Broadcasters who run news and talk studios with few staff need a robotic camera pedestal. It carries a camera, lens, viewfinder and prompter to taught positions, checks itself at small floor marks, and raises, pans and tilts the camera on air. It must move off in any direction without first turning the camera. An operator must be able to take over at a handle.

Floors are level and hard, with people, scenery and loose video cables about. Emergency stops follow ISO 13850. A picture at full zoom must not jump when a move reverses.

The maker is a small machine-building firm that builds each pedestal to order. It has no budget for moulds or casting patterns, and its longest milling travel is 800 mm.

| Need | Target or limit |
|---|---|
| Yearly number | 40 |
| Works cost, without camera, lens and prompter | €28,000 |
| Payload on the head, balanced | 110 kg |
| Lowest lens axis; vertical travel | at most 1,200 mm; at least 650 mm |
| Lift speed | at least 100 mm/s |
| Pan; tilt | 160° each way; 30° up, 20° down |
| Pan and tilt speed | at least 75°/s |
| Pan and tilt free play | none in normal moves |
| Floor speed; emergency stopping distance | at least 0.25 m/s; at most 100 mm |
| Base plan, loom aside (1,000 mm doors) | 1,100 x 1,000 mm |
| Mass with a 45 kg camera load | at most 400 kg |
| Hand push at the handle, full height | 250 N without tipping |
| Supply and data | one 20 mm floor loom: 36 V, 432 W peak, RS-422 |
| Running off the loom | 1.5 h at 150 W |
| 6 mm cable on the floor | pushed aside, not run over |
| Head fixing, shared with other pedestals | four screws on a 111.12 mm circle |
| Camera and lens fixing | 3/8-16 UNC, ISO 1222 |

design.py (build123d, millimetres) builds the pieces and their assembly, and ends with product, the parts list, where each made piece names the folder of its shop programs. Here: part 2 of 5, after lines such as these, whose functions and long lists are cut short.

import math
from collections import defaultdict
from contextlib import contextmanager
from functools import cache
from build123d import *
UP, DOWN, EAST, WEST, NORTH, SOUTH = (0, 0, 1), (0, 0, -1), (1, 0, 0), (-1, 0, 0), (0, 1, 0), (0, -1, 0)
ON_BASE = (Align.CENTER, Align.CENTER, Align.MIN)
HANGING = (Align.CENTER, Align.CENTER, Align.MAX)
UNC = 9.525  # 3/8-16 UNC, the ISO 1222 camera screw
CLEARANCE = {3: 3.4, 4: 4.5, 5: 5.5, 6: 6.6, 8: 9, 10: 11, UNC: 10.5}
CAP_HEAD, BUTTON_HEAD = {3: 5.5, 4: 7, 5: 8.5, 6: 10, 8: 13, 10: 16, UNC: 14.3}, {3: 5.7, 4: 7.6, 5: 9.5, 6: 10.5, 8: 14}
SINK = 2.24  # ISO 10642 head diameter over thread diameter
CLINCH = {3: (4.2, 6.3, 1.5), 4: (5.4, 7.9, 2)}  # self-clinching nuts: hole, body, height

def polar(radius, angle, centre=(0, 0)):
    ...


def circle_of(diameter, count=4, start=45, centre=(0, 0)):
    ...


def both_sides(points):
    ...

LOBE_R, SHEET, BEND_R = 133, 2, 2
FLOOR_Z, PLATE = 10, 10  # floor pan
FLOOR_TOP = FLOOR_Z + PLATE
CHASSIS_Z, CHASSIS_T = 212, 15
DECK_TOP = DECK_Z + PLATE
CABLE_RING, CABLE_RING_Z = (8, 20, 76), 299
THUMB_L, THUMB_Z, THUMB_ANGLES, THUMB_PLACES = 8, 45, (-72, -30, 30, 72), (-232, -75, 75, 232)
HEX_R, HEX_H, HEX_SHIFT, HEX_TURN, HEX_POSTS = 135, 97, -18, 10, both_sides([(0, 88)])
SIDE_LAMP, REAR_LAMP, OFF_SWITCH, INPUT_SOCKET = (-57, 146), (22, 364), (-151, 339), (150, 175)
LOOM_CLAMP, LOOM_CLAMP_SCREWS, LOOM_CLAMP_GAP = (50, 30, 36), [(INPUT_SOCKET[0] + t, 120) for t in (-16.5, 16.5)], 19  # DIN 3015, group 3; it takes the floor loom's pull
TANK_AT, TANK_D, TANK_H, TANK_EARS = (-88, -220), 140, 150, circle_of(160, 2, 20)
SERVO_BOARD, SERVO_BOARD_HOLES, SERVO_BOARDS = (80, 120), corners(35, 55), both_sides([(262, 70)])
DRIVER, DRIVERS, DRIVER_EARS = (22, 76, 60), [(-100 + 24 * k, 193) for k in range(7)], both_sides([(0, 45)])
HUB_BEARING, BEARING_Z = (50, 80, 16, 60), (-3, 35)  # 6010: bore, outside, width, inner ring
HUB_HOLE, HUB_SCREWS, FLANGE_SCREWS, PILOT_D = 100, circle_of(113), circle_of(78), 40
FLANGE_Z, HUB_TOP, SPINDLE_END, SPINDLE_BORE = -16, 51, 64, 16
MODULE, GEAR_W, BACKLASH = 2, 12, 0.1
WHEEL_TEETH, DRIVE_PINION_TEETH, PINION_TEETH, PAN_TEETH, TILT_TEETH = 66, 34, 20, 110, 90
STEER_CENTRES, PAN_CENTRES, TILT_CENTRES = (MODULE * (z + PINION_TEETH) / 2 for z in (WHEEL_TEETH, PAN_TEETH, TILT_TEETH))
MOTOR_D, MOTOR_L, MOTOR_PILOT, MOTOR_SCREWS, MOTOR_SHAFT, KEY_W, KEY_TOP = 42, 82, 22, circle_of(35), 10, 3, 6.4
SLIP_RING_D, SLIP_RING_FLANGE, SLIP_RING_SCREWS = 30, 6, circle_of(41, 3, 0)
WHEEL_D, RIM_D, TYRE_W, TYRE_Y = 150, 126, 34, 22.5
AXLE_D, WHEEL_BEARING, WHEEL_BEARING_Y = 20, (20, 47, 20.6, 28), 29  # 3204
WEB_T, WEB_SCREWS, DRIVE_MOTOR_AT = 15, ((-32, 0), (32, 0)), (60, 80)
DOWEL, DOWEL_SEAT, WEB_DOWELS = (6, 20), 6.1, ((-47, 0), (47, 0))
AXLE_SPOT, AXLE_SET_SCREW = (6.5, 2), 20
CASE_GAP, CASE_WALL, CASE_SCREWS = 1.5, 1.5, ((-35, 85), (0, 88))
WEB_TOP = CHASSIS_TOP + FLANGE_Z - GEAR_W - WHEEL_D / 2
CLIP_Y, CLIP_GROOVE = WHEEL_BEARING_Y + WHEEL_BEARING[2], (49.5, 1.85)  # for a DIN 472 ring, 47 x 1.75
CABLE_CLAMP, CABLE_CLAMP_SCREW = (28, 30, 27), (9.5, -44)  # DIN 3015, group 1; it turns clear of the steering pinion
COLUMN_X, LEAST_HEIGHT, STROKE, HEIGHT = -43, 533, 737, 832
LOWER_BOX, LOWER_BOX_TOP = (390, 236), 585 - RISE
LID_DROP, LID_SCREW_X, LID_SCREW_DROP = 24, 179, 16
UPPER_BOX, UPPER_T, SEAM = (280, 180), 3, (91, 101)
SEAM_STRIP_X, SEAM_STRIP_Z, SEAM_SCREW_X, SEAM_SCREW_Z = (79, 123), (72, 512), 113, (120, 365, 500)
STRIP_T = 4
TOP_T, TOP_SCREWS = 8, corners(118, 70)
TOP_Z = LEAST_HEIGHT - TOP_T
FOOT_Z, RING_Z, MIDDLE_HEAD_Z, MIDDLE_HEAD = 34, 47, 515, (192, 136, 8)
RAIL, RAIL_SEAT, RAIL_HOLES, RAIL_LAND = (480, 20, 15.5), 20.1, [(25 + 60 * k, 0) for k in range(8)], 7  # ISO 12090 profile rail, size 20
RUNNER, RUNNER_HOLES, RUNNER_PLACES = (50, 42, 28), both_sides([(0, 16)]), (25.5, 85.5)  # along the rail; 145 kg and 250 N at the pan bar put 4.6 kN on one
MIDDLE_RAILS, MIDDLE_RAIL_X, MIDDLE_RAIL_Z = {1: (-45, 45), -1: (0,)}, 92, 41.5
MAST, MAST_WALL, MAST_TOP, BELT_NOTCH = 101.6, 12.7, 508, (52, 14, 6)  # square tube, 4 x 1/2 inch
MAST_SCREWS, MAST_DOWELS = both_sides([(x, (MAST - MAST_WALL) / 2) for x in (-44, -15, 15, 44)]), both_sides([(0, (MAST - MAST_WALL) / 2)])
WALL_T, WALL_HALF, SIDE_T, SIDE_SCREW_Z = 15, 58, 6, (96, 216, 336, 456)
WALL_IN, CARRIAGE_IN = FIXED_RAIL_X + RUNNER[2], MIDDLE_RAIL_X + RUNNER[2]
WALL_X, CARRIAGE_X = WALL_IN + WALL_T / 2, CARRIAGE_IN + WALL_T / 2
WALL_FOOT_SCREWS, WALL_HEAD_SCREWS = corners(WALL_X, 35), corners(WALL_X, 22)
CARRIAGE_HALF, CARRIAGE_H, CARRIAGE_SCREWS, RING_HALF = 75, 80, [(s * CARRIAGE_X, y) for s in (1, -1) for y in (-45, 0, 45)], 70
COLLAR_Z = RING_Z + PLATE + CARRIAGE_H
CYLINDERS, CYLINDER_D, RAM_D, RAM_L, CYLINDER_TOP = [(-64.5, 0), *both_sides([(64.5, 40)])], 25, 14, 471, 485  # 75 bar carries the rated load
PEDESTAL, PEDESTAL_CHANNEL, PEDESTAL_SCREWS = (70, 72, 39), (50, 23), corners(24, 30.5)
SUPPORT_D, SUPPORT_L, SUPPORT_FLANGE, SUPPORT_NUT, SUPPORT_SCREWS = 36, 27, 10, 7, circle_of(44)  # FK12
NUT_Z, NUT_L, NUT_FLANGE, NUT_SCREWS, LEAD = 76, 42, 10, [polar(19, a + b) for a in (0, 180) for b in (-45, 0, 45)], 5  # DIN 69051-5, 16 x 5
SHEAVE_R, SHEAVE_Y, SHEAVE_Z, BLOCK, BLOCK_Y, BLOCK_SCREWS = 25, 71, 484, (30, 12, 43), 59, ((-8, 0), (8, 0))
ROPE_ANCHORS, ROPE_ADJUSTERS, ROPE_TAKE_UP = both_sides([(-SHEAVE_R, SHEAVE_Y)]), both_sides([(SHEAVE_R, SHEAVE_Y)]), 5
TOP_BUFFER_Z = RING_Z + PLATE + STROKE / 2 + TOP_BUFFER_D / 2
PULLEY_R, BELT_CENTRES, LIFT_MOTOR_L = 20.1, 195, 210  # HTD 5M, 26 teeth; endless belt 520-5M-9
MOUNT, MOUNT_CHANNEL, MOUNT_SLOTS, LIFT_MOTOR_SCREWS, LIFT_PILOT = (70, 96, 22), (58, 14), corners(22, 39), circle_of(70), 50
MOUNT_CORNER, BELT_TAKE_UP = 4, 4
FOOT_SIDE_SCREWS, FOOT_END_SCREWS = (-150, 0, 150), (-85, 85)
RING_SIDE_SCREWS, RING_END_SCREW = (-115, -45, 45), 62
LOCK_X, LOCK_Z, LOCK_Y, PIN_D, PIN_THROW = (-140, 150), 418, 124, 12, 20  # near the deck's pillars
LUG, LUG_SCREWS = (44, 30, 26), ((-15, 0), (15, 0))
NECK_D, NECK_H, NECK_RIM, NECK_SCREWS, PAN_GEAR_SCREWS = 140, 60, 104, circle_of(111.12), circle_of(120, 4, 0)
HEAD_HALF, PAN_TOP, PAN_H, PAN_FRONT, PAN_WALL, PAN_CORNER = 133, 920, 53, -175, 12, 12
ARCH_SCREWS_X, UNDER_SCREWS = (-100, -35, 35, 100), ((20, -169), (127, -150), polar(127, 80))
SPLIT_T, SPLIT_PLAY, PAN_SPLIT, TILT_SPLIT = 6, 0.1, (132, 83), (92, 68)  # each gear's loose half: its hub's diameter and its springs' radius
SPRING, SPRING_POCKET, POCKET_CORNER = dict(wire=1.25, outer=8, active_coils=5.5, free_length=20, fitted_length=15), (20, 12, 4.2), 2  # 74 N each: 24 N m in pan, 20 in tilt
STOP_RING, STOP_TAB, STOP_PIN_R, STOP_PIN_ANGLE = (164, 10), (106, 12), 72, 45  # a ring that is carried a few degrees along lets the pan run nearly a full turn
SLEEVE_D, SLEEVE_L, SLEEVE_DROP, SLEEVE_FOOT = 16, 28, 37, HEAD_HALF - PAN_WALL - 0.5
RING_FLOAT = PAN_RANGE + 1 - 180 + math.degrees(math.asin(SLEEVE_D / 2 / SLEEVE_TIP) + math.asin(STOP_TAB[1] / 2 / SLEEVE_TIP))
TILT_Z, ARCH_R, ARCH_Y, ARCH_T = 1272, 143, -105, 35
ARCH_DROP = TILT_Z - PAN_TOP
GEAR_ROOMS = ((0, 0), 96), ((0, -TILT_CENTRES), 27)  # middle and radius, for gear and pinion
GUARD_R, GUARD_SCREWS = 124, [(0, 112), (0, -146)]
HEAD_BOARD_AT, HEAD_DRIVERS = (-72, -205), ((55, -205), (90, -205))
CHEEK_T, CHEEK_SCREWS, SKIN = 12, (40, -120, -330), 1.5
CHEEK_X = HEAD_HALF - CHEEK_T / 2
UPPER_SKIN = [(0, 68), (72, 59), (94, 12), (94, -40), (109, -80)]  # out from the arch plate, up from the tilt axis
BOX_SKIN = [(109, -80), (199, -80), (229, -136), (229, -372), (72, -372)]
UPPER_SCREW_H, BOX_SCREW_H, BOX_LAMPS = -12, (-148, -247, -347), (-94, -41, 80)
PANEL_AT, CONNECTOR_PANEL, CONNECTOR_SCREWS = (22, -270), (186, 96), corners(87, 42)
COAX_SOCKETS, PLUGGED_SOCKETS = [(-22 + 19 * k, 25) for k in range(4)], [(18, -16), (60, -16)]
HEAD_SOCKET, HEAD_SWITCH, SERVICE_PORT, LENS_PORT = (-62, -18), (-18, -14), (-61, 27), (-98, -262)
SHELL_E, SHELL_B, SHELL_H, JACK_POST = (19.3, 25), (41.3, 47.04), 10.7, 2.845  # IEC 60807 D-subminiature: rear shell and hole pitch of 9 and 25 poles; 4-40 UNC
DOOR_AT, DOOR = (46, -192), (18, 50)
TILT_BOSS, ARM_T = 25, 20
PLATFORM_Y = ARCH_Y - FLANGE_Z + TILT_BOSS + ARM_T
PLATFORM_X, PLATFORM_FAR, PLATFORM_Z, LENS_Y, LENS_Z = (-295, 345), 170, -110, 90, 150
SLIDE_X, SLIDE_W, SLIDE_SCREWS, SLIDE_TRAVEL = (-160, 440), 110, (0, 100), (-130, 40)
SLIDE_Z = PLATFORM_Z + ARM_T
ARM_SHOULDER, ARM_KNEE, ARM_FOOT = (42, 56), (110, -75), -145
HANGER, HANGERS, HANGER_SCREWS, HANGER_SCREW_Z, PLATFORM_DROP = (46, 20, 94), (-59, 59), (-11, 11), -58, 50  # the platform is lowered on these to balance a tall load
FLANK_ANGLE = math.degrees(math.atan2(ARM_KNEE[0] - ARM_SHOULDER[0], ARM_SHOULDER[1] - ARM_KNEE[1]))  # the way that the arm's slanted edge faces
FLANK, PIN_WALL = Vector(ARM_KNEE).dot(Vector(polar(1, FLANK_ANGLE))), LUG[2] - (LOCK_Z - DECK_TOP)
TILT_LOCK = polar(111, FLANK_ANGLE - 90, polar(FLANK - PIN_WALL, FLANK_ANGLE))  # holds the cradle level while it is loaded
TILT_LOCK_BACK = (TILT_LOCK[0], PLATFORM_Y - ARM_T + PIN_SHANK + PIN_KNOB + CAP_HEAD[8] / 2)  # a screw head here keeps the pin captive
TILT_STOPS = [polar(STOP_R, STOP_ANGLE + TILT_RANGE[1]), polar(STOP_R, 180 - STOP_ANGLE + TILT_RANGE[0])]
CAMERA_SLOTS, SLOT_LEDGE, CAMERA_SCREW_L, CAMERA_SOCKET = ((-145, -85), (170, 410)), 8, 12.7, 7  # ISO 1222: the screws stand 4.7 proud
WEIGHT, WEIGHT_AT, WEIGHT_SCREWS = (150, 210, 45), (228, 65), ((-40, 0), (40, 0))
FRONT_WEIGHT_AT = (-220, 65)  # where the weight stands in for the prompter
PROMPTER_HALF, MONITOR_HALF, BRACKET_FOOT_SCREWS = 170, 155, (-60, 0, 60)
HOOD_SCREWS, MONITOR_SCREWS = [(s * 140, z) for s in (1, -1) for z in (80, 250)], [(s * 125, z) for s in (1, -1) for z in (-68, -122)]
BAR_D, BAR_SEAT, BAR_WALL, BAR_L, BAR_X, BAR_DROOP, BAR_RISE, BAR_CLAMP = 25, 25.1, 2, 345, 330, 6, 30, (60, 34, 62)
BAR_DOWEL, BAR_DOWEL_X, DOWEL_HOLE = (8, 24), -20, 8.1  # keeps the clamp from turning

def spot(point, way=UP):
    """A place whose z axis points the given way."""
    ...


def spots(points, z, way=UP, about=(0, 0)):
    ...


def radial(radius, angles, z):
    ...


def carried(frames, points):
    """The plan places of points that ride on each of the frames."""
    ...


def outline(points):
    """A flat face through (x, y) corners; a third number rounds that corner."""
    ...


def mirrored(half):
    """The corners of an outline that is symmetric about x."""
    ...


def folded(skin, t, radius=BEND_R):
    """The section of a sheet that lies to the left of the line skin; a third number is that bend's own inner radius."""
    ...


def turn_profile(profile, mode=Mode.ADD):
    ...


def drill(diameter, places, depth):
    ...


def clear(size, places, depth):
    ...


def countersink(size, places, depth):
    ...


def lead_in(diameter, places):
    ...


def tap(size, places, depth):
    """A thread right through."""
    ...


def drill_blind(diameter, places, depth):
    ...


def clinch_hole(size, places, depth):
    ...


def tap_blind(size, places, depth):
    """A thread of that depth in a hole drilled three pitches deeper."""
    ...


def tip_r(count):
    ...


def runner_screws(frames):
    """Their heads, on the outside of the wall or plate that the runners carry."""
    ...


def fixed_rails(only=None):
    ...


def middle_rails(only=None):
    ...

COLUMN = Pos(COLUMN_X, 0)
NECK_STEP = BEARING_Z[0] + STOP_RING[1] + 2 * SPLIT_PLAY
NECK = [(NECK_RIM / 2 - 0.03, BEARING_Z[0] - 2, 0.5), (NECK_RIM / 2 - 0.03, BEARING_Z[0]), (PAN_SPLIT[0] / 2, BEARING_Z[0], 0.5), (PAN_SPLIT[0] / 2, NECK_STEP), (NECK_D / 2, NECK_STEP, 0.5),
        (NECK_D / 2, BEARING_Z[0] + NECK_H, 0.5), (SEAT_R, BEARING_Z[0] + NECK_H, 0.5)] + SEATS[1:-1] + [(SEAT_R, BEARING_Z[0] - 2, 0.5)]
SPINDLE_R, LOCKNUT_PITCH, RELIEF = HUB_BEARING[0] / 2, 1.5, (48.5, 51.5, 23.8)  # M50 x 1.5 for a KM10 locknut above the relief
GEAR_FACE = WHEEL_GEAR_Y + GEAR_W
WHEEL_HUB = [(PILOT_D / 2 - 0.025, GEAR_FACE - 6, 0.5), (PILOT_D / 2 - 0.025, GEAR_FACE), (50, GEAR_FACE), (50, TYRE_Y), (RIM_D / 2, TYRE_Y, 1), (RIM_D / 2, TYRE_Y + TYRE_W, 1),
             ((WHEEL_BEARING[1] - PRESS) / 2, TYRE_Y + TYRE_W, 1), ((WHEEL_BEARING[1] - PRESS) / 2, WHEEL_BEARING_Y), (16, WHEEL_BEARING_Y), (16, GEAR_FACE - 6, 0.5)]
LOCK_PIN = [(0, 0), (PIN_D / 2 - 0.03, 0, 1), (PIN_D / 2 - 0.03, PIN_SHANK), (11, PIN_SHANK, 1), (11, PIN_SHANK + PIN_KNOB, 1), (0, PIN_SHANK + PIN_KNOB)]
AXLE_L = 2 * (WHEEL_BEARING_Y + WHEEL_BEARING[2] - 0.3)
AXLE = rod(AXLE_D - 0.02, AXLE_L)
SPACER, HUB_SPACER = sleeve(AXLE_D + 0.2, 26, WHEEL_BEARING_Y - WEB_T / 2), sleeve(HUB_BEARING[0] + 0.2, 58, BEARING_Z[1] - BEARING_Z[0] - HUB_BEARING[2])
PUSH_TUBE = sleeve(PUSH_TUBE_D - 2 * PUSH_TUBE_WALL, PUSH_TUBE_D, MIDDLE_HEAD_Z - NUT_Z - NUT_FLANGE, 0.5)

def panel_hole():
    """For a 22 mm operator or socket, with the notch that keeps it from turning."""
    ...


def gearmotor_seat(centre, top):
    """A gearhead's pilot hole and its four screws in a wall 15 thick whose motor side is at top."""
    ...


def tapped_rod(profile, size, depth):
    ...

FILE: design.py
@cache
def make_scissor_spring():
    with BuildPart() as spring:
        with BuildSketch():
            Circle(SPRING["outer"] / 2)
            Circle(SPRING["outer"] / 2 - SPRING["wire"], mode=Mode.SUBTRACT)
        extrude(amount=SPRING["fitted_length"])
    return spring.part


WEB_FOOT = -28


def web_plan(top=WEB_TOP):
    shoulder, notch = DRIVE_MOTOR_AT[0] + 27, WEB_TOP - 22
    return outline([(-30, WEB_FOOT, 25), (30, WEB_FOOT, 25), (shoulder, 60, 20), (shoulder, WEB_TOP - 16, 15), (54, WEB_TOP - 14, 4), (54, top), (11, top), (11, notch, 8),
                    (-11, notch, 8), (-11, top), (-54, top), (-54, 60, 40)])


@cache
def make_wheel_carrier():
    """The web between the wheel halves; its origin is on the axle, and its top, which sets the wheels' camber, is +y."""
    with BuildPart() as web:
        extrude(web_plan(), WEB_T)
        drill(AXLE_D, spots([(0, 0)], WEB_T), WEB_T)
        gearmotor_seat(DRIVE_MOTOR_AT, WEB_T)
        tap_blind(8, [spot((x, WEB_TOP, WEB_T / 2), NORTH) for x, _ in WEB_SCREWS], 20)
        drill_blind(DOWEL_SEAT, [spot((x, WEB_TOP, WEB_T / 2), NORTH) for x, _ in WEB_DOWELS], DOWEL[1] / 2 + 1)
        tap(6, [spot((0, WEB_FOOT, WEB_T / 2), SOUTH)], -WEB_FOOT)
        tap(4, spots(CASE_SCREWS, WEB_T), WEB_T)
    return web.part


@cache
def make_gear_case():
    """Keeps grease in and floor dirt out of the wheel's gears. It lies on the web's face z = 0; the tyre closes its open side."""
    depth, rooms = GEAR_FACE - WEB_T / 2 + 0.25, (((0, 0), tip_r(WHEEL_TEETH) + CASE_GAP), (DRIVE_MOTOR_AT, tip_r(DRIVE_PINION_TEETH) + CASE_GAP))
    with BuildPart() as case:
        with BuildSketch():
            for at, radius in rooms:
                with Locations(at):
                    Circle(radius + CASE_WALL)
        extrude(amount=-depth - CASE_WALL)
        with BuildSketch():
            add(outline([(-43, 50), (8, 50), (8, 96, 6), (-43, 93, 6)]))
        extrude(amount=-3)
        with BuildSketch():
            for at, radius in rooms:
                with Locations(at):
                    Circle(radius)
        extrude(amount=-depth, mode=Mode.SUBTRACT)
        with BuildSketch(Plane.XY.offset(-depth)):
            Circle(WHEEL_D / 2 + 1)
            with Locations(DRIVE_MOTOR_AT):
                Circle(8.5)
        extrude(amount=-CASE_WALL, mode=Mode.SUBTRACT)
        with BuildSketch():  # its back closes round the web
            Circle(rooms[0][1] + CASE_WALL)
            add(offset(web_plan(), 0.4, mode=Mode.PRIVATE), mode=Mode.SUBTRACT)
        extrude(amount=CASE_WALL)
        clear(4, spots(CASE_SCREWS, 0), 3)
    return case.part


@cache
def make_axle():
    with BuildPart() as axle:
        add(tapped_rod(AXLE, 8, 17))
        drill_blind(AXLE_SPOT[0], [spot((0, -AXLE[1][0], AXLE_L / 2), SOUTH)], AXLE_SPOT[1])  # for the set screw
    return axle.part


@cache
def make_axle_spacer():
    with BuildPart() as spacer:
        turn_profile(SPACER)
    return spacer.part


@cache
def make_wheel_hub():
    with BuildPart() as hub:
        turn_profile(WHEEL_HUB)
        drill(CLIP_GROOVE[0], [spot((0, 0, CLIP_Y), DOWN)], CLIP_GROOVE[1])
        tap_blind(8, spots(FLANGE_SCREWS, GEAR_FACE, DOWN), 16)
    return hub.part


# ---------------------------------------------------------------- column

def seat_rails(frames, wall):
    for frame in frames:
        with Locations(frame * Pos(RAIL[0] / 2, 0)):
            Box(RAIL[0] + 40, RAIL_SEAT, wall, align=ON_BASE, mode=Mode.SUBTRACT)
        tap(5, [frame * p for p in spots(RAIL_HOLES, 0)], wall)


@cache
def make_fixed_mast():
    """Backs the middle stage's rails over their length, and houses the ball screw."""
    width, height, corner = BELT_NOTCH
    with BuildPart() as mast:
        with BuildSketch(Plane.XY.offset(FLOOR_TOP)):
            Rectangle(MAST, MAST)
            Rectangle(MAST - 2 * MAST_WALL, MAST - 2 * MAST_WALL, mode=Mode.SUBTRACT)
        extrude(amount=MAST_TOP - FLOOR_TOP)
        seat_rails(fixed_rails(), MAST_WALL)
        with BuildSketch(Plane.YZ.offset(MAST / 2)):
            with Locations((0, FLOOR_TOP)):
                RectangleRounded(width, 2 * height, corner)
        extrude(amount=-MAST_WALL, mode=Mode.SUBTRACT)
        tap_blind(6, spots(MAST_SCREWS, FLOOR_TOP, DOWN), 17)
        drill_blind(DOWEL_SEAT, spots(MAST_DOWELS, FLOOR_TOP, DOWN), DOWEL[1] / 2 + 1)
    return mast.part


def mast_screws(side, out):
    """Those of one side of the middle mast, into the edges of its two walls."""
    return [spot((s * WALL_X, side * (WALL_HALF + out), z), (0, side, 0)) for s in (1, -1) for z in SIDE_SCREW_Z]


def mast_wall(side):
    """Rides on the fixed mast's runners, and backs the top stage's rails."""
    own = lambda places: [p for p in places if p.position.X * side > 0]
    with BuildPart() as wall:
        with Locations((side * WALL_X, 0, FOOT_Z + PLATE)):
            Box(WALL_T, 2 * WALL_HALF, MIDDLE_HEAD_Z - FOOT_Z - PLATE, align=ON_BASE)
        seat_rails(middle_rails(side), WALL_T)
        countersink(5, runner_screws(fixed_rails(side)), WALL_T)
        tap_blind(6, own(spots(WALL_FOOT_SCREWS, FOOT_Z + PLATE, DOWN) + spots(WALL_HEAD_SCREWS, MIDDLE_HEAD_Z) + mast_screws(1, 0) + mast_screws(-1, 0)), 17)
    return wall.part


@cache
def make_mast_front():
    return mast_wall(-1)


@cache
def make_mast_rear():
    return mast_wall(1)


@cache
def make_mast_side():
    """Closes the middle mast's two walls to a box; drawn as the far one."""
    half, low, high, notch = WALL_IN + WALL_T, FOOT_Z + PLATE + 1, MIDDLE_HEAD_Z - 1, MIDDLE_HEAD_Z - BLOCK[2] - 3
    plan = [(half, low, 2), (half, high, 2), (BLOCK[0] / 2 + 2, high, 2), (BLOCK[0] / 2 + 2, notch, 3)]
    with BuildPart() as side:
        extrude(Plane.XZ.offset(-WALL_HALF) * outline(plan + [(-p[0], *p[1:]) for p in plan[::-1]]), SIDE_T, dir=NORTH)
        clear(6, mast_screws(1, SIDE_T), SIDE_T)
        tap(6, [spot((0, WALL_HALF + SIDE_T, TOP_BUFFER_Z), NORTH)], SIDE_T)
    return side.part


def carriage_plate(side):
    """Rides on the middle mast's runners, between the top foot and the collar."""
    ends = [(x, y) for x, y in CARRIAGE_SCREWS if x * side > 0]
    with BuildPart() as plate:
        with Locations((side * CARRIAGE_X, 0, RING_Z + PLATE)):
            Box(WALL_T, 2 * CARRIAGE_HALF, CARRIAGE_H, align=ON_BASE)
        countersink(5, runner_screws(middle_rails(side)), WALL_T)
        tap_blind(6, spots(ends, RING_Z + PLATE, DOWN) + spots(ends, COLLAR_Z), 17)
    return plate.part


@cache
def make_carriage_front():
    return carriage_plate(-1)


@cache
def make_carriage_rear():
    return carriage_plate(1)


@cache
def make_push_tube():
    """Takes the ball nut's thrust up to the middle head."""
    with BuildPart() as tube:
        turn_profile(PUSH_TUBE)
        tap_blind(5, spots(NUT_SCREWS, 0, DOWN) + spots(NUT_SCREWS, PUSH_TUBE[1][1]), 14)
    return tube.part


@cache
def make_screw_pedestal():
    with BuildPart() as pedestal:
        with BuildSketch():
            RectangleRounded(*PEDESTAL[:2], MOUNT_CORNER)
            Circle(SUPPORT_D / 2, mode=Mode.SUBTRACT)
        extrude(amount=PEDESTAL[2])
        Box(PEDESTAL[0], *PEDESTAL_CHANNEL, align=ON_BASE, mode=Mode.SUBTRACT)
        lead_in(SUPPORT_D, spots([(0, 0)], PEDESTAL[2]))
        tap(4, spots(SUPPORT_SCREWS, PEDESTAL[2]), PEDESTAL[2])
        clear(5, spots(PEDESTAL_SCREWS, PEDESTAL[2]), PEDESTAL[2])
    return pedestal.part


@cache
def make_sheave_block():
    with BuildPart() as block:
        Box(*BLOCK, align=HANGING)
        tap(8, [spot((0, BLOCK[1] / 2, SHEAVE_Z - MIDDLE_HEAD_Z), NORTH)], BLOCK[1])
        tap_blind(6, spots(BLOCK_SCREWS, 0), 14)
    return block.part


def foot_screws(out, z):
    """Where the lower box is screwed to the middle foot, from the pan axis."""
    x, y = (size / 2 - SHEET + out for size in LOWER_BOX)
    near = [spot((at, -y, z), SOUTH) for at in FOOT_SIDE_SCREWS] + [spot((x, at, z), EAST) for at in FOOT_END_SCREWS]
    return near, [Rot(0, 0, 180) * p for p in near]


@cache
def make_middle_foot():
    near, far = MIDDLE_RAIL_X - 0.5, CARRIAGE_IN + WALL_T
    with BuildPart() as foot:
        with BuildSketch():
            with Locations((-COLUMN_X, 0)):
                RectangleRounded(LOWER_BOX[0] - 2 * SHEET, LOWER_BOX[1] - 2 * SHEET, 4)
            with Locations((BELT_CENTRES + 12, 0)):
                RectangleRounded(MOUNT[0] + 32, MOUNT[1] + 46, 5, mode=Mode.SUBTRACT)
            RectangleRounded(2 * WALL_IN + 1, 2 * WALL_HALF, 2, mode=Mode.SUBTRACT)
            for side, half in ((-1, 53), (1, 68)):  # for the top stage's runners and screw heads
                with Locations((side * (near + far) / 2, 0)):
                    RectangleRounded(far - near, 2 * half, 2, mode=Mode.SUBTRACT)
        extrude(amount=PLATE)
        drill(13, spots(ROPE_ANCHORS + ROPE_ADJUSTERS, PLATE), PLATE)
        clear(6, spots(WALL_FOOT_SCREWS, PLATE), PLATE)
        tap_blind(4, [COLUMN.inverse() * p for half in foot_screws(0, PLATE / 2) for p in half], 10)
    return foot.part


def side_screws(side, out, z):
    return [spot((at, side * (UPPER_BOX[1] / 2 - UPPER_T + out), z), (0, side, 0)) for at in RING_SIDE_SCREWS]


def ring_screws(out, z):
    """Where the upper box is screwed to the top foot: near wall, far wall, rear channel."""
    x = UPPER_BOX[0] / 2 - UPPER_T + out
    walls = [side_screws(s, out, z) + [spot((-x, s * RING_END_SCREW, z), WEST)] for s in (-1, 1)]
    return *walls, [spot((x, s * RING_END_SCREW, z), EAST) for s in (-1, 1)]


INSIDE_BOX = (UPPER_BOX[0] - 2 * UPPER_T, UPPER_BOX[1] - 2 * UPPER_T)


def ring_plan(sheave_way):
    """A ring inside the upper box that passes the middle mast and its runners; sheave_way is the stretch of its opening beside a sheave."""
    end = CARRIAGE_IN + 0.5
    with BuildSketch() as plan:
        RectangleRounded(*INSIDE_BOX, 4)
        add(outline(mirrored([(-end, RING_HALF, 3), *sheave_way, (end, RING_HALF, 3)])), mode=Mode.SUBTRACT)
    return plan.sketch


@cache
def make_top_foot():
    tab = WALL_HALF + SIDE_T + 1.5  # carries the rope's adjuster, and meets the top buffer
    with BuildPart() as ring:
        extrude(ring_plan([(-31, RING_HALF, 2), (-31, SHEAVE_Y + 6, 3), (-19, SHEAVE_Y + 6, 3), (-19, tab, 2), (35, tab, 2), (40, RING_HALF, 2)]), PLATE)
        clear(6, spots(ROPE_ADJUSTERS + CARRIAGE_SCREWS, PLATE), PLATE)
        tap_blind(5, [p for wall in ring_screws(0, PLATE / 2) for p in wall], 11)
    return ring.part


@cache
def make_top_collar():
    """Ties the tops of the carriage plates to each other and to the upper box."""
    with BuildPart() as ring:
        with BuildSketch():
            add(ring_plan([(-31, RING_HALF, 2), (-31, SHEAVE_Y + 7, 3), (31, SHEAVE_Y + 7, 3), (31, RING_HALF, 2)]))
            with Locations(*both_sides([(sum(SEAM_STRIP_X) / 2, INSIDE_BOX[1] / 2)])):
                Rectangle(SEAM_STRIP_X[1] - SEAM_STRIP_X[0] + 4, 2 * STRIP_T + 2, mode=Mode.SUBTRACT)
        extrude(amount=PLATE)
        clear(6, spots(CARRIAGE_SCREWS, PLATE), PLATE)
        tap_blind(5, [p for side in (-1, 1) for p in side_screws(side, 0, PLATE / 2)], 11)
    return ring.part


def wall_screws(wall):
    """Those of the near wall (0), the far wall (1) or the channel (2), into the top foot and the collar."""
    return ring_screws(UPPER_T, RING_Z + PLATE / 2)[wall] + (side_screws(2 * wall - 1, UPPER_T, COLLAR_Z + PLATE / 2) if wall < 2 else [])


@cache
def make_middle_head():
    with BuildPart() as head:
        with BuildSketch():
            RectangleRounded(*MIDDLE_HEAD[:2], 6)
            with Locations(*[(side * (MIDDLE_RAIL_X + 9.5), y) for side, ys in MIDDLE_RAILS.items() for y in ys]):
                RectangleRounded(20, RAIL[1] + 4, 1.5, mode=Mode.SUBTRACT)
        extrude(amount=MIDDLE_HEAD[2])
        countersink(6, spots(WALL_HEAD_SCREWS + CYLINDERS + carried([Pos(0, BLOCK_Y), Pos(0, -BLOCK_Y)], BLOCK_SCREWS), MIDDLE_HEAD[2]), MIDDLE_HEAD[2])
        countersink(5, spots(NUT_SCREWS, MIDDLE_HEAD[2]), MIDDLE_HEAD[2])
    return head.part


@cache
def make_motor_mount():
    with BuildPart() as mount:
        with BuildSketch():
            RectangleRounded(*MOUNT[:2], MOUNT_CORNER)
            Circle(LIFT_PILOT / 2, mode=Mode.SUBTRACT)
            with Locations(*MOUNT_SLOTS):
                SlotCenterToCenter(BELT_TAKE_UP, CLEARANCE[6], mode=Mode.SUBTRACT)  # the belt is tensioned here
        extrude(amount=MOUNT[2])
        Box(MOUNT[0], *MOUNT_CHANNEL, align=ON_BASE, mode=Mode.SUBTRACT)
        tap(5, spots(LIFT_MOTOR_SCREWS, MOUNT[2]), MOUNT[2])
    return mount.part


def lid_screws(out, z):
    return [spot((x, -LOWER_BOX[1] / 2 + SHEET - out, z), SOUTH) for x in (-LID_SCREW_X, LID_SCREW_X)]


def lower_wall(lock_holes):
    x, y = (size / 2 - SHEET for size in LOWER_BOX)
    with BuildPart() as wall:
        extrude(Pos(0, 0, FOOT_Z) * folded([(x, y - 0.2), (x, -y), (-x - SHEET, -y)], SHEET), LOWER_BOX_TOP - FOOT_Z)
        clear(4, foot_screws(SHEET, FOOT_Z + PLATE / 2)[0] + lid_screws(SHEET, LOWER_BOX_TOP - LID_SCREW_DROP), SHEET)
        if lock_holes:
            drill(PIN_D + 1.5, [spot((-at, -y - SHEET, LOCK_Z), SOUTH) for at in LOCK_X], SHEET)
    return wall.part


@cache
def make_lower_box_near():
    return lower_wall(False)


@cache
def make_lower_box_far():
    return lower_wall(True)


@cache
def make_lower_box_lid():
    y = LOWER_BOX[1] / 2 - 2 * SHEET
    with BuildPart() as lid:
        extrude(Plane.YZ * folded([(-y, -LID_DROP), (-y, -SHEET), (y, -SHEET), (y, -LID_DROP)], SHEET), LOWER_BOX[0] / 2 - 2 * SHEET, both=True)
        with BuildSketch():
            with Locations((COLUMN_X, 0)):
                RectangleRounded(UPPER_BOX[0] + 5, UPPER_BOX[1] + 9, 6)
        extrude(amount=-SHEET, mode=Mode.SUBTRACT)
        clinch_hole(4, [Rot(0, 0, a) * p for a in (0, 180) for p in lid_screws(0, -LID_SCREW_DROP)], SHEET)
        with Locations(*[(x, y, LOCK_Z - LOWER_BOX_TOP + PIN_D / 2 + 2) for x in LOCK_X]):
            Box(PIN_D + 6, 3 * SHEET, LID_DROP, align=HANGING, mode=Mode.SUBTRACT)
    return lid.part


def upper_wall(side):
    x, y = (size / 2 for size in INSIDE_BOX)
    with BuildPart() as wall:
        extrude(Pos(0, 0, RING_Z) * folded([(-x, side * 0.1), (-x, side * y), (SEAM[0], side * y)][::side], UPPER_T, UPPER_T), TOP_Z - RING_Z)
        clear(5, wall_screws(side > 0), UPPER_T)
    return wall.part


@cache
def make_upper_box_near():
    return upper_wall(-1)


@cache
def make_upper_box_far():
    return upper_wall(1)


def seam_screws():
    return [spot((SEAM_SCREW_X, s * UPPER_BOX[1] / 2, z), (0, s, 0)) for s in (-1, 1) for z in SEAM_SCREW_Z]


@cache
def make_upper_box_channel():
    x, y = (size / 2 for size in INSIDE_BOX)
    with BuildPart() as wall:
        extrude(Pos(0, 0, RING_Z) * folded([(SEAM[1], y), (x, y), (x, -y), (SEAM[1], -y)], UPPER_T, UPPER_T), TOP_Z - RING_Z)
        clear(5, wall_screws(2), UPPER_T)
        clear(4, seam_screws(), UPPER_T)
    return wall.part


@cache
def make_seam_strip():
    with BuildPart() as strip:
        extrude(outline([(x, z, 2) for x, z in ((SEAM_STRIP_X[0], SEAM_STRIP_Z[0]), (SEAM_STRIP_X[1], SEAM_STRIP_Z[0]), (SEAM_STRIP_X[1], SEAM_STRIP_Z[1]), (SEAM_STRIP_X[0], SEAM_STRIP_Z[1]))]), STRIP_T)
        tap(4, spots([(SEAM_SCREW_X, z) for z in SEAM_SCREW_Z], STRIP_T), STRIP_T)
    return strip.part


@cache
def make_top_frame():
    with BuildPart() as frame:
        with BuildSketch():
            RectangleRounded(*INSIDE_BOX, 4)
            RectangleRounded(2 * (MIDDLE_RAIL_X + RAIL[2] + 3), 2 * RING_HALF, 10, mode=Mode.SUBTRACT)
        extrude(amount=PLATE)
        tap(5, spots(TOP_SCREWS, PLATE), PLATE)
    return frame.part


@cache
def make_top_plate():
    with BuildPart() as plate:
        with BuildSketch():
            RectangleRounded(*UPPER_BOX, 2 * UPPER_T)
            with Locations((-COLUMN_X, 0)):
                Circle(38, mode=Mode.SUBTRACT)
        extrude(amount=TOP_T)
        countersink(5, spots(TOP_SCREWS, TOP_T), TOP_T)
        countersink(8, spots(NECK_SCREWS, 0, DOWN, (-COLUMN_X, 0)), TOP_T)
    return plate.part


@cache
def make_lock_lug():
    height = LOCK_Z - DECK_TOP
    with BuildPart() as lug:
        Box(*LUG, align=ON_BASE)
        drill(PIN_D, [spot((0, LUG[1] / 2, height), NORTH)], LUG[1])
        clear(5, spots(LUG_SCREWS, LUG[2]), LUG[2])
        tap(4, spots([(0, 0)], LUG[2]), LUG[2] - height)
    return lug.part


@cache
def make_locking_pin():
    with BuildPart() as pin:
        turn_profile(LOCK_PIN)
    return pin.part

# ---------------------------------------------------------------- head

@cache
def make_neck():
    """Drawn upside down, like the hub that it houses."""
    with BuildPart() as neck:
        turn_profile(NECK)
        tap_blind(6, spots(PAN_GEAR_SCREWS, BEARING_Z[0], DOWN), 15)
        tap_blind(8, spots(NECK_SCREWS, BEARING_Z[0] + NECK_H), 19)
        drill_blind(DOWEL_HOLE, radial(PAN_SPLIT[0] / 2, [-STOP_PIN_ANGLE], NECK_STEP - STOP_RING[1] / 2), BAR_DOWEL[1] - STOP_PIN_R + PAN_SPLIT[0] / 2)
    return neck.part


@cache
def make_pan_stop_ring():
    """The head's padded screw meets its tab, and carries it on until an end of its notch meets the neck's pin."""
    ends = [Rot(0, 0, STOP_PIN_ANGLE + side * RING_FLOAT) for side in (-1, 1)]
    flanks = [carried([end], [(r, side * BAR_DOWEL[0] / 2) for r in (STOP_PIN_R - 12, STOP_PIN_R + 1)]) for end, side in zip(ends, (-1, 1))]
    with BuildPart() as ring:
        with BuildSketch():
            Circle(STOP_RING[0] / 2)
            add(outline(mirrored([(0, STOP_TAB[1] / 2), (STOP_TAB[0], STOP_TAB[1] / 2, 2)])))
            Circle(PAN_SPLIT[0] / 2 + 0.25, mode=Mode.SUBTRACT)
            add(outline(flanks[0] + [polar(STOP_PIN_R + 2, STOP_PIN_ANGLE)] + flanks[1][::-1]), mode=Mode.SUBTRACT)
        extrude(amount=STOP_RING[1])
    return ring.part


def pan_plan(inset=0, radius=5):
    r = HEAD_HALF - inset
    return outline([(-r, PAN_FRONT + inset, radius), (r, PAN_FRONT + inset, radius), (r, r, r), (-r, r, r)])


UNDER_PLACES = [(s * x, y) for s in (1, -1) for x, y in UNDER_SCREWS]
ARCH_PLACES = [(x, ARCH_Y + ARCH_T / 2) for x in ARCH_SCREWS_X]


@cache
def make_pan_base():
    with BuildPart() as base:
        extrude(pan_plan(), -PAN_H)
        extrude(Pos(0, 0, -PAN_H) * pan_plan(PAN_WALL, PAN_CORNER), PAN_H - CHASSIS_T, mode=Mode.SUBTRACT)
        drill(PILOT_D, spots([(0, 0)], 0), CHASSIS_T)
        lead_in(PILOT_D, spots([(0, 0)], -CHASSIS_T, DOWN))
        clear(8, spots(FLANGE_SCREWS, 0), CHASSIS_T)
        gearmotor_seat((0, -PAN_CENTRES), 0)
        tap(10, [spot((-HEAD_HALF, 0, -SLEEVE_DROP), WEST)], 2 * PAN_WALL)
        countersink(10, spots(ARCH_PLACES, -CHASSIS_T, DOWN), CHASSIS_T)
        tap_blind(3, spots(UNDER_PLACES, -PAN_H, DOWN), 8)
    return base.part


@cache
def make_pan_under_cover():
    with BuildPart() as cover:
        with BuildSketch():
            add(pan_plan())
            with Locations((0.2, 0)):
                Rectangle(2 * HEAD_HALF, -4 * PAN_FRONT, align=(Align.MIN, Align.CENTER), mode=Mode.INTERSECT)
            Circle(NECK_D / 2 + 1.5, mode=Mode.SUBTRACT)
        extrude(amount=SKIN)
        clear(3, spots(UNDER_SCREWS, SKIN), SKIN)
    return cover.part


def arch_plan():
    with BuildSketch() as plan:
        Circle(ARCH_R)
        Rectangle(2 * HEAD_HALF, 3 * ARCH_R, mode=Mode.INTERSECT)
        Rectangle(2 * HEAD_HALF, ARCH_DROP, align=(Align.CENTER, Align.MAX))
    return plan.sketch


def gear_pocket():
    with BuildSketch() as plan:
        for at, radius in GEAR_ROOMS:
            with Locations(at):
                Circle(radius)
    return plan.sketch


CHEEK_PLACES = [(s * CHEEK_X, h) for s in (1, -1) for h in CHEEK_SCREWS]


@cache
def make_arch_plate():
    with BuildPart() as plate:
        extrude(arch_plan(), -ARCH_T)
        extrude(Pos(0, 0, -ARCH_T) * gear_pocket(), ARCH_T - CHASSIS_T, mode=Mode.SUBTRACT)
        drill(HUB_HOLE, spots([(0, 0)], 0), CHASSIS_T)
        lead_in(HUB_HOLE, spots([(0, 0)], 0))
        tap(6, spots(HUB_SCREWS, 0), CHASSIS_T)
        gearmotor_seat((0, -TILT_CENTRES), 0)
        clear(5, spots(CHEEK_PLACES, 0), ARCH_T)
        tap_blind(3, spots(carried([Pos(*HEAD_BOARD_AT)], SERVO_BOARD_HOLES) + carried([Pos(*p) for p in HEAD_DRIVERS], DRIVER_EARS), 0), 9)
        tap_blind(3, spots(GUARD_SCREWS, -ARCH_T, DOWN), 8)
        tap_blind(10, spots(TILT_STOPS, -ARCH_T, DOWN), 18)
        drill(PIN_D + 0.5, spots([TILT_LOCK], 0), ARCH_T)
        tap_blind(10, [spot((x, -ARCH_DROP, -ARCH_T / 2), SOUTH) for x in ARCH_SCREWS_X], 28)
    return plate.part


@cache
def make_gear_guard():
    with BuildPart() as guard:
        with BuildSketch():
            Circle(GUARD_R)
            with Locations((0, -TILT_CENTRES)):
                Circle(GEAR_ROOMS[1][1] + 16)
            Circle(51, mode=Mode.SUBTRACT)
            with Locations(TILT_LOCK):
                Circle(PIN_D, mode=Mode.SUBTRACT)
        extrude(amount=SKIN)
        clear(10, spots(TILT_STOPS, SKIN), SKIN)
        clear(3, spots(GUARD_SCREWS, SKIN), SKIN)
    return guard.part


@cache
def make_cheek():
    rounded = lambda skin: [skin[0]] + [(*p, BEND_R + SKIN + 1) for p in skin[1:-1]]
    with BuildPart() as cheek:
        with BuildSketch():
            add(outline(rounded(UPPER_SKIN)[:-1] + [UPPER_SKIN[-2]] + rounded(BOX_SKIN) + [BOX_SKIN[-1], (BOX_SKIN[-1][0], -ARCH_DROP), (0, -ARCH_DROP)]))
        extrude(amount=CHEEK_T)
        tap_blind(5, [spot((0, h, CHEEK_T / 2), WEST) for h in CHEEK_SCREWS], 12)
        tap_blind(4, [spot((UPPER_SKIN[2][0], UPPER_SCREW_H, CHEEK_T / 2), EAST)] + [spot((BOX_SKIN[2][0], h, CHEEK_T / 2), EAST) for h in BOX_SCREW_H], 11)
    return cheek.part


# The head's covers are drawn in the arch plate's frame: x along the lens, y up, z out.
COVER_SECTION = Plane((0, 0, 0), x_dir=UP, z_dir=WEST)
BOX_FACE = BOX_SKIN[2][0] + SKIN


def shortened(skin, start, end):
    step = lambda a, b, by: tuple(Vector(a) + (Vector(b) - Vector(a)).normalized() * by)[:2]
    return [step(skin[0], skin[1], start), *skin[1:-1], step(skin[-1], skin[-2], end)]


def lamp_places():
    (d0, h0), (d1, h1) = BOX_SKIN[1:3]
    out = Vector(0, d1 - d0, h0 - h1).normalized()
    return [spot(Vector(x, (h0 + h1) / 2, (d0 + d1) / 2) + out * SKIN, out) for x in BOX_LAMPS]


def port_screws(shell):
    return [(-shell[1] / 2, 0), (shell[1] / 2, 0)]


def port_cut_out(frame, shell, depth):
    """Passes the rear shell; the jack posts go through its two open ears."""
    with BuildSketch(Plane(frame), mode=Mode.PRIVATE) as hole:
        RectangleRounded(shell[0] + 0.7, SHELL_H + 0.6, 1)
        SlotCenterToCenter(shell[1], 3.2)
    extrude(hole.sketch, -depth, mode=Mode.SUBTRACT)


@cache
def make_tilt_cover():
    with BuildPart() as cover:
        extrude(COVER_SECTION * folded(shortened(UPPER_SKIN, 0.5, 2), SKIN), HEAD_HALF, both=True)
        clear(4, spots([(s * CHEEK_X, UPPER_SCREW_H) for s in (1, -1)], UPPER_SKIN[2][0] + SKIN), SKIN)
    return cover.part


@cache
def make_electronics_cover():
    with BuildPart() as cover:
        extrude(COVER_SECTION * folded(shortened(BOX_SKIN, 2, 0), SKIN), HEAD_HALF, both=True)
        with BuildSketch(Plane.XY.offset(BOX_FACE)):
            with Locations(PANEL_AT):
                RectangleRounded(CONNECTOR_PANEL[0] - 22, CONNECTOR_PANEL[1] - 22, 4)
            with Locations((DOOR_AT[0], DOOR_AT[1] + 10)):
                RectangleRounded(DOOR[0] - 7, 20, 2)
        extrude(amount=-SKIN, mode=Mode.SUBTRACT)
        port_cut_out(Pos(*LENS_PORT, BOX_FACE) * Rot(0, 0, 90), SHELL_B, SKIN)
        clear(4, spots([(s * CHEEK_X, h) for s in (1, -1) for h in BOX_SCREW_H], BOX_FACE), SKIN)
        clinch_hole(3, spots(CONNECTOR_SCREWS, BOX_FACE, UP, PANEL_AT) + spots([(0, -7)], BOX_FACE, UP, DOOR_AT), SKIN)
        drill(8.3, lamp_places(), SKIN)
    return cover.part


@cache
def make_connector_panel():
    with BuildPart() as panel:
        with BuildSketch():
            RectangleRounded(*CONNECTOR_PANEL, 2)
        extrude(amount=SHEET)
        drill(8.3, spots(COAX_SOCKETS + PLUGGED_SOCKETS + [HEAD_SWITCH], SHEET), SHEET)
        extrude(Pos(*HEAD_SOCKET) * panel_hole(), SHEET, mode=Mode.SUBTRACT)
        port_cut_out(Pos(*SERVICE_PORT, SHEET), SHELL_E, SHEET)
        clear(3, spots(CONNECTOR_SCREWS, SHEET), SHEET)
    return panel.part


@cache
def make_trimmer_door():
    with BuildPart() as door:
        with BuildSketch():
            RectangleRounded(*DOOR, 6)
        extrude(amount=SHEET)
        clear(3, spots([(0, -7)], SHEET), SHEET)
    return door.part


HANGER_PLACES = [(x + dx, HANGER_SCREW_Z) for x in HANGERS for dx in HANGER_SCREWS]


@cache
def make_cradle_arm():
    with BuildPart() as arm:
        with BuildSketch():
            half = [(ARM_KNEE[0], ARM_FOOT, 5), (*ARM_KNEE, 10), (*ARM_SHOULDER, 45)]
            add(outline(half + [(-p[0], *p[1:]) for p in half[::-1]]))
            Circle(PILOT_D / 2, mode=Mode.SUBTRACT)
        extrude(amount=ARM_T)
        clear(8, spots(FLANGE_SCREWS, 0, DOWN), ARM_T)
        tap(8, spots(HANGER_PLACES, ARM_T), ARM_T)
        drill(PIN_D, spots([TILT_LOCK], ARM_T), ARM_T)
        tap(4, [spot((*polar(PIN_WALL, FLANK_ANGLE, TILT_LOCK), ARM_T / 2), (*polar(1, FLANK_ANGLE), 0))], PIN_WALL)
    return arm.part


def hanger_slots():
    """Seen from the arm: across, and up from the platform."""
    return [Pos(x, HANGER_SCREW_Z - SLIDE_Z + PLATFORM_DROP / 2) * SlotCenterToCenter(PLATFORM_DROP, CLEARANCE[8], rotation=90, mode=Mode.PRIVATE) for x in HANGER_SCREWS]


@cache
def make_platform_hanger():
    """Its milled back and foot set the platform square to the arm; its y is up."""
    slots = hanger_slots()
    with BuildPart() as hanger:
        Box(HANGER[0], HANGER[2], HANGER[1], align=(Align.CENTER, Align.MIN, Align.MAX))
        for slot in slots:
            extrude(slot, -HANGER[1], mode=Mode.SUBTRACT)
        tap_blind(8, [spot((x, 0, -HANGER[1] / 2), SOUTH) for x in HANGER_SCREWS], 17)
    return hanger.part


HANGER_FEET = [(x, PLATFORM_Y + HANGER[1] / 2) for x, _ in HANGER_PLACES]


@cache
def make_platform():
    front, rear = PLATFORM_X
    relief = [(-ARM_KNEE[0] - 2, PLATFORM_Y + 1, 30), (ARM_KNEE[0] + 2, PLATFORM_Y + 1), (ARM_KNEE[0] + 12, PLATFORM_Y)]  # it hangs clear of the arm
    with BuildPart() as platform:
        with BuildSketch():
            add(outline([(front, 2 * LENS_Y - PLATFORM_FAR, 3), *relief, (rear, PLATFORM_Y, 3), (rear, PLATFORM_FAR, 10), (front, PLATFORM_FAR, 3)]))
            with Locations((215, 5)):
                RectangleRounded(130, 44, 20, mode=Mode.SUBTRACT)
            start, end = SLIDE_SCREWS[0] + SLIDE_TRAVEL[0], SLIDE_SCREWS[1] + SLIDE_TRAVEL[1]
            with Locations(((start + end) / 2, LENS_Y)):
                SlotCenterToCenter(end - start, 15, mode=Mode.SUBTRACT)  # the load is balanced along this
        extrude(amount=ARM_T)
        tap(10, spots(WEIGHT_SCREWS, 0, DOWN, WEIGHT_AT) + spots(WEIGHT_SCREWS, 0, DOWN, FRONT_WEIGHT_AT), ARM_T)
        tap(8, spots([TILT_LOCK_BACK], ARM_T), ARM_T)
        clear(8, spots(HANGER_FEET, ARM_T), ARM_T)
        tap_blind(8, [spot((front, LENS_Y + y, ARM_T / 2), WEST) for y in BRACKET_FOOT_SCREWS], 23)
        tap_blind(10, [spot((BAR_X, PLATFORM_Y, ARM_T / 2), SOUTH)], 22)
        along, down = polar(BAR_DOWEL_X, BAR_DROOP)
        drill_blind(DOWEL_HOLE, [spot((BAR_X + along, PLATFORM_Y, ARM_T / 2 - down), SOUTH)], BAR_DOWEL[1] / 2)
    return platform.part


def camera_plate_plan():
    return outline(mirrored([(SLIDE_X[0], SLIDE_W / 2, 8), (SLIDE_X[1], SLIDE_W / 2, 8)]))


def camera_slots(width):
    return [Pos((start + end) / 2, 0) * SlotCenterToCenter(end - start, width, mode=Mode.PRIVATE) for start, end in CAMERA_SLOTS]


SCREW_SLOT, HEAD_SLOT = CLEARANCE[UNC], CAP_HEAD[UNC] + 1.2


@cache
def make_camera_plate():
    slots = [(slot, depth) for width, depth in ((SCREW_SLOT, ARM_T), (HEAD_SLOT, ARM_T - SLOT_LEDGE)) for slot in camera_slots(width)]
    with BuildPart() as plate:
        extrude(camera_plate_plan(), ARM_T)
        for slot, depth in slots:
            extrude(slot, depth, mode=Mode.SUBTRACT)
        tap(UNC, spots([(x, 0) for x in SLIDE_SCREWS], ARM_T), ARM_T)
    return plate.part


@cache
def make_counterweight():
    with BuildPart() as weight:
        Box(*WEIGHT, align=HANGING)
        clear(10, spots(WEIGHT_SCREWS, 0), WEIGHT[2])
    return weight.part


@cache
def make_prompter_bracket():
    half = [(MONITOR_HALF, -132, 8), (MONITOR_HALF, -45, 8), (95, -25, 10), (95, 10, 10), (PROMPTER_HALF - 2, 30, 8), (PROMPTER_HALF - 2, 284, 8)]
    with BuildPart() as bracket:
        with BuildSketch():
            add(outline(half + [(-p[0], *p[1:]) for p in half[::-1]]))
            with Locations((0, LENS_Z)):
                Circle(90, mode=Mode.SUBTRACT)
            with Locations((0, -15)):
                RectangleRounded(120, 80, 15, mode=Mode.SUBTRACT)
        extrude(amount=PLATE)
        clear(6, spots(HOOD_SCREWS + MONITOR_SCREWS, PLATE), PLATE)
        countersink(8, spots([(y, PLATFORM_Z + ARM_T / 2) for y in BRACKET_FOOT_SCREWS], 0, DOWN), PLATE)
    return bracket.part


@cache
def make_pan_bar_clamp():
    """Its origin is on the lever's screw, on the face that meets the platform."""
    with BuildPart() as clamp:
        with Locations((0, 0, -12)):
            Box(*BAR_CLAMP, align=(Align.CENTER, Align.MAX, Align.MIN))
        clear(10, [spot((0, 0, 0), NORTH)], BAR_CLAMP[1])
        drill_blind(DOWEL_HOLE, [spot((BAR_DOWEL_X, 0, 0), NORTH)], BAR_DOWEL[1] / 2)
        drill(BAR_SEAT, [spot((BAR_CLAMP[0] / 2, -BAR_CLAMP[1] / 2, BAR_RISE), EAST)], BAR_CLAMP[0])
        tap(6, spots([(x, -BAR_CLAMP[1] / 2) for x in (-16, 16)], BAR_CLAMP[2] - 12), BAR_CLAMP[2] - 12 - BAR_RISE)
    return clamp.part


@cache
def make_pan_bar():
    with BuildPart() as bar:
        with BuildSketch():
            Circle(BAR_D / 2)
            Circle(BAR_D / 2 - BAR_WALL, mode=Mode.SUBTRACT)
        extrude(amount=BAR_L)
    return bar.part


# ---------------------------------------------------------------- bought parts

SCREW_STANDARD = {"Cap": "ISO4762", "Button": "ISO7380", "Countersunk": "ISO10642", "Set": "ISO4026"}


def post(diameter, start, end, mode=Mode.ADD, at=(0, 0)):
    """A cylinder along z between two heights."""
    with Locations((*at, min(start, end))):
        Cylinder(diameter / 2, abs(end - start), align=ON_BASE, mode=mode)


def block(x, y, z, mode=Mode.ADD):
    """A box between pairs of coordinates."""
    with Locations((min(x), min(y), min(z))):
        Box(abs(x[1] - x[0]), abs(y[1] - y[0]), abs(z[1] - z[0]), align=Align.MIN, mode=mode)


def hexagon(flats, start, end, mode=Mode.ADD):
    extrude(Pos(0, 0, start) * outline(circle_of(flats / math.cos(math.radians(30)), 6, 0)), end - start, mode=mode)


def slab(side, half, start=None, mode=Mode.ADD):
    """An (x, z) outline drawn out from y = -half to half, or from start to half."""
    start = -half if start is None else start
    extrude(Plane.XZ.offset(-start) * outline(side), half - start, dir=NORTH, mode=mode)


@cache
def make_screw(kind, size, length):
    r, tip = size / 2, min(0.12 * size, 0.6)
    head = {"Cap": [(r, 0), (CAP_HEAD[size] / 2, 0), (CAP_HEAD[size] / 2, size, size / 10), (0, size)],
            "Button": [(r, 0), (BUTTON_HEAD.get(size, 0) / 2, 0), (BUTTON_HEAD.get(size, 0) / 2, 0.1 * size), (0.72 * size, 0.38 * size), (0.42 * size, 0.55 * size), (0, 0.55 * size)],
            "Countersunk": [(r, r - SINK * r), (SINK * r, 0), (0, 0)], "Set": [(r, 0), (0, 0)]}[kind]
    with BuildPart() as screw:
        turn_profile([(0, -length), (r, -length, tip)] + head)
        hexagon({"Cap": 0.8, "Set": 0.5}.get(kind, 0.6) * size, head[-1][1] - 0.45 * size, head[-1][1], Mode.SUBTRACT)
    return screw.part


@cache
def make_ring(bore, outside, width):
    """A washer or a sleeve."""
    with BuildPart() as ring:
        post(outside, 0, width)
        post(bore, 0, width, Mode.SUBTRACT)
    return ring.part


@cache
def make_inner_ring(bearing):
    bore, outside, width, split = bearing
    with BuildPart() as ring:
        turn_profile([(bore / 2, 0, outside / 70), (split / 2, 0), (split / 2, width), (bore / 2, width, outside / 70)])
    return ring.part


@cache
def make_outer_ring(bearing):
    _, outside, width, split = bearing
    with BuildPart() as ring:
        turn_profile([(split / 2 + 0.1, 0), (outside / 2, 0, outside / 70), (outside / 2, width, outside / 70), (split / 2 + 0.1, width)])
    return ring.part


@cache
def make_thumb_screw():
    with BuildPart() as screw:
        turn_profile([(0, -THUMB_L), (2, -THUMB_L, 0.4), (2, 0), (6.5, 0, 0.5), (6.5, 4, 0.8), (0, 4)])
    return screw.part


@cache
def make_standoff(size, flats, length, stud):
    with BuildPart() as standoff:
        hexagon(flats, 0, length)
        post(size, -stud, 0)
        post(size, length - stud - 2, length, Mode.SUBTRACT)
    return standoff.part


@cache
def make_nut(size, flats, height):
    with BuildPart() as nut:
        hexagon(flats, 0, height)
        post(size, 0, height, Mode.SUBTRACT)
    return nut.part


@cache
def make_clinch_nut(size):
    hole, body, height = CLINCH[size]
    with BuildPart() as nut:
        post(body, 0, height)
        post(hole, -0.9, 0)
        post(size, -0.9, height, Mode.SUBTRACT)
    return nut.part


@cache
def make_dowel_pin(diameter, length):
    with BuildPart() as dowel:
        turn_profile([(0, 0), (diameter / 2, 0, diameter / 10), (diameter / 2, length, diameter / 10), (0, length)])
    return dowel.part


@cache
def make_circlip(bore, outside, thickness):
    with BuildPart() as clip:
        add(make_ring(bore, outside, thickness))
        block((0, outside), (-bore / 10, bore / 10), (0, thickness), Mode.SUBTRACT)
    return clip.part


@cache
def make_cable_clamp():
    """Its origin is on its screw; the cable runs along y."""
    with BuildPart() as clamp:
        with Locations((-CABLE_CLAMP_SCREW[0] / 2, 0)):
            Box(*CABLE_CLAMP, align=HANGING)
        drill(6, [spot((-CABLE_CLAMP_SCREW[0], CABLE_CLAMP[1] / 2, -CABLE_CLAMP[2] / 2), NORTH)], CABLE_CLAMP[1])
        clear(6, [spot((0, 0, 0))], CABLE_CLAMP[2])
    return clamp.part


@cache
def make_loom_clamp():
    """The loom runs along y."""
    with BuildPart() as clamp:
        Box(*LOOM_CLAMP, align=ON_BASE)
        drill(20, [spot((0, LOOM_CLAMP[1] / 2, LOOM_CLAMP[2] / 2), NORTH)], LOOM_CLAMP[1])
        clear(6, spots([(t - INPUT_SOCKET[0], 0) for t, _ in LOOM_CLAMP_SCREWS], LOOM_CLAMP[2]), LOOM_CLAMP[2])
    return clamp.part


@cache
def make_cable_ring():
    """Its back is on x = 0."""
    width, out, height = CABLE_RING
    with BuildPart() as ring:
        block((0, out), (-width / 2, width / 2), (0, height))
        block((2, out - 2), (-width, width), (2, height - 2), Mode.SUBTRACT)
        block((0, 1.5), (-12, 12), (0, height))
    return ring.part


@cache
def make_locknut():
    with BuildPart() as nut:
        turn_profile([(SPINDLE_R, 0), (29.5, 0), (35, 3), (35, 11, 0.5), (SPINDLE_R, 11)])
        with PolarLocations(35, 4):
            Box(5, 6, 11, align=ON_BASE, mode=Mode.SUBTRACT)
    return nut.part


@cache
def make_gearmotor(diameter, length):
    r = diameter / 2
    with BuildPart() as motor:
        turn_profile([(7.6, -2), (MOTOR_PILOT / 2 - 0.03, -2, 0.4), (MOTOR_PILOT / 2 - 0.03, 0), (r, 0, 0.5), (r, 54), (r - 2, 54), (r - 2, 57), (r, 57), (r, length, 2),
                      (7, length), (7, length + 8, 1), (0, length + 8), (0, 20), (7.6, 20)])  # the boss at its back is a swivel plug
        tap(4, spots(MOTOR_SCREWS, 0, DOWN), 12)
    return motor.part


@cache
def make_gearmotor_shaft():
    end = FLANGE_Z - GEAR_W + 0.2
    with BuildPart() as shaft:
        turn_profile([(0, end), (MOTOR_SHAFT / 2 - 0.01, end, 0.5), (MOTOR_SHAFT / 2 - 0.01, FLANGE_Z), (7.5, FLANGE_Z), (7.5, 19.9), (0, 19.9)])
        block((4, KEY_TOP - 0.2), (0.01 - KEY_W / 2, KEY_W / 2 - 0.01), (end + 0.6, FLANGE_Z))
        post(5, end, end + 11, Mode.SUBTRACT)
    return shaft.part


@cache
def make_tyre():
    with BuildPart() as tyre:
        turn_profile([(RIM_D / 2 + 0.03, 0), (WHEEL_D / 2, 0, 3), (WHEEL_D / 2, TYRE_W, 3), (RIM_D / 2 + 0.03, TYRE_W)])
    return tyre.part


@cache
def make_slip_ring():
    with BuildPart() as stator:
        under = -SHEET - SLIP_RING_FLANGE
        turn_profile([(9.1, under), (25, under), (25, -SHEET), (SLIP_RING_D / 2, -SHEET), (SLIP_RING_D / 2, 28, 1), (0, 28), (0, 22), (9.1, 22)])
        tap(3, spots(SLIP_RING_SCREWS, -SHEET), SLIP_RING_FLANGE)
    return stator.part


@cache
def make_slip_ring_rotor():
    seat = SPINDLE_END - HEX_H
    with BuildPart() as rotor:
        turn_profile([(0, seat - 12), (SPINDLE_BORE / 2 - 0.025, seat - 12, 0.5), (SPINDLE_BORE / 2 - 0.025, seat), (9, seat), (9, 21.9), (0, 21.9)])
    return rotor.part


def rail_section(play=0):
    """Across and out; the runners' balls, which run in its waist, are left out."""
    half, top = RAIL[1] / 2 + play, RAIL[2] + play
    side = [(half, 0), (half, 4), (half - 2.5, 6.5), (half - 2.5, 9), (half, 11.5), (half, top - 1), (half - 1, top)]
    return Plane.YZ * outline(side + [(-y, z) for y, z in side[::-1]])


@cache
def make_guide_rail():
    with BuildPart() as rail:
        extrude(rail_section(), RAIL[0], dir=EAST)
        clear(5, spots(RAIL_HOLES, RAIL[2]), RAIL[2])
        drill(9.5, spots(RAIL_HOLES, RAIL[2]), RAIL[2] - RAIL_LAND)
    return rail.part


@cache
def make_guide_runner():
    length, width, height = RUNNER
    with BuildPart() as runner:
        block((-length / 2, length / 2), (-width / 2, width / 2), (4.6, height))
        extrude(rail_section(0.03), length, both=True, mode=Mode.SUBTRACT)
        tap(5, spots(RUNNER_HOLES, height), 7)
    return runner.part


@cache
def make_rope_sheave():
    middle = SHEAVE_Y - BLOCK_Y - BLOCK[1] / 2
    with BuildPart() as sheave:
        turn_profile([(0, -11), (4, -11), (4, 0), (7, 0), (7, 1), (SHEAVE_R + 2, 1), (SHEAVE_R + 2, middle - 3), (SHEAVE_R - 1.7, middle - 1.7), (SHEAVE_R - 1.7, middle + 1.7), (SHEAVE_R + 2, middle + 3),
                      (SHEAVE_R + 2, 2 * middle - 1), (0, 2 * middle - 1)])
        hexagon(5, middle, 2 * middle, Mode.SUBTRACT)
    return sheave.part


@cache
def make_rope_terminal(stud):
    with BuildPart() as terminal:
        post(6, -stud, 0)
        hexagon(8, 0, 6)
        post(6.4, 6, 24)
    return terminal.part


@cache
def make_gas_cylinder():
    top = CYLINDER_TOP - FLOOR_TOP
    with BuildPart() as cylinder:
        turn_profile([(0, -9), (4, -9), (4, 0), (7, 0), (7, 14), (CYLINDER_D / 2, 14, 1), (CYLINDER_D / 2, top, 1), (RAM_D / 2 + 0.05, top), (RAM_D / 2 + 0.05, top - 30), (9, top - 30), (9, 20), (0, 20)])
        post(3.5, top, top + 7, at=(9.9, 0))  # gauge valve under its dust cap
    return cylinder.part


@cache
def make_gas_ram():
    with BuildPart() as ram:
        post(RAM_D, -RAM_L, 0)
        post(6, -14, 0, Mode.SUBTRACT)
    return ram.part


@cache
def make_gas_reservoir():
    r = TANK_D / 2
    with BuildPart() as tank:
        with BuildSketch(Plane.XZ):
            Rectangle(r, TANK_H - 52, align=Align.MIN)
            with Locations((0, TANK_H - 52)):
                Ellipse(r, 52)
            Rectangle(r, TANK_H, align=Align.MIN, mode=Mode.INTERSECT)
        revolve(axis=Axis.Z)
        with BuildSketch():
            SlotCenterPoint((0, 0), TANK_EARS[0], 20)
        extrude(amount=6)
        clear(6, spots(TANK_EARS, 6), 6)
        with Locations(spot((0, 0, 86), WEST)):
            Cylinder(6, 122, align=ON_BASE)  # charging valve
            Cylinder(11, 86, align=ON_BASE)
        post(18, 64, 94, at=(-124, 0))
        post(17, 100, TANK_H + 6, at=(-45, 20))  # relief valve
        post(12, 20, 40, at=(r + 2, -12))  # outlet
    return tank.part
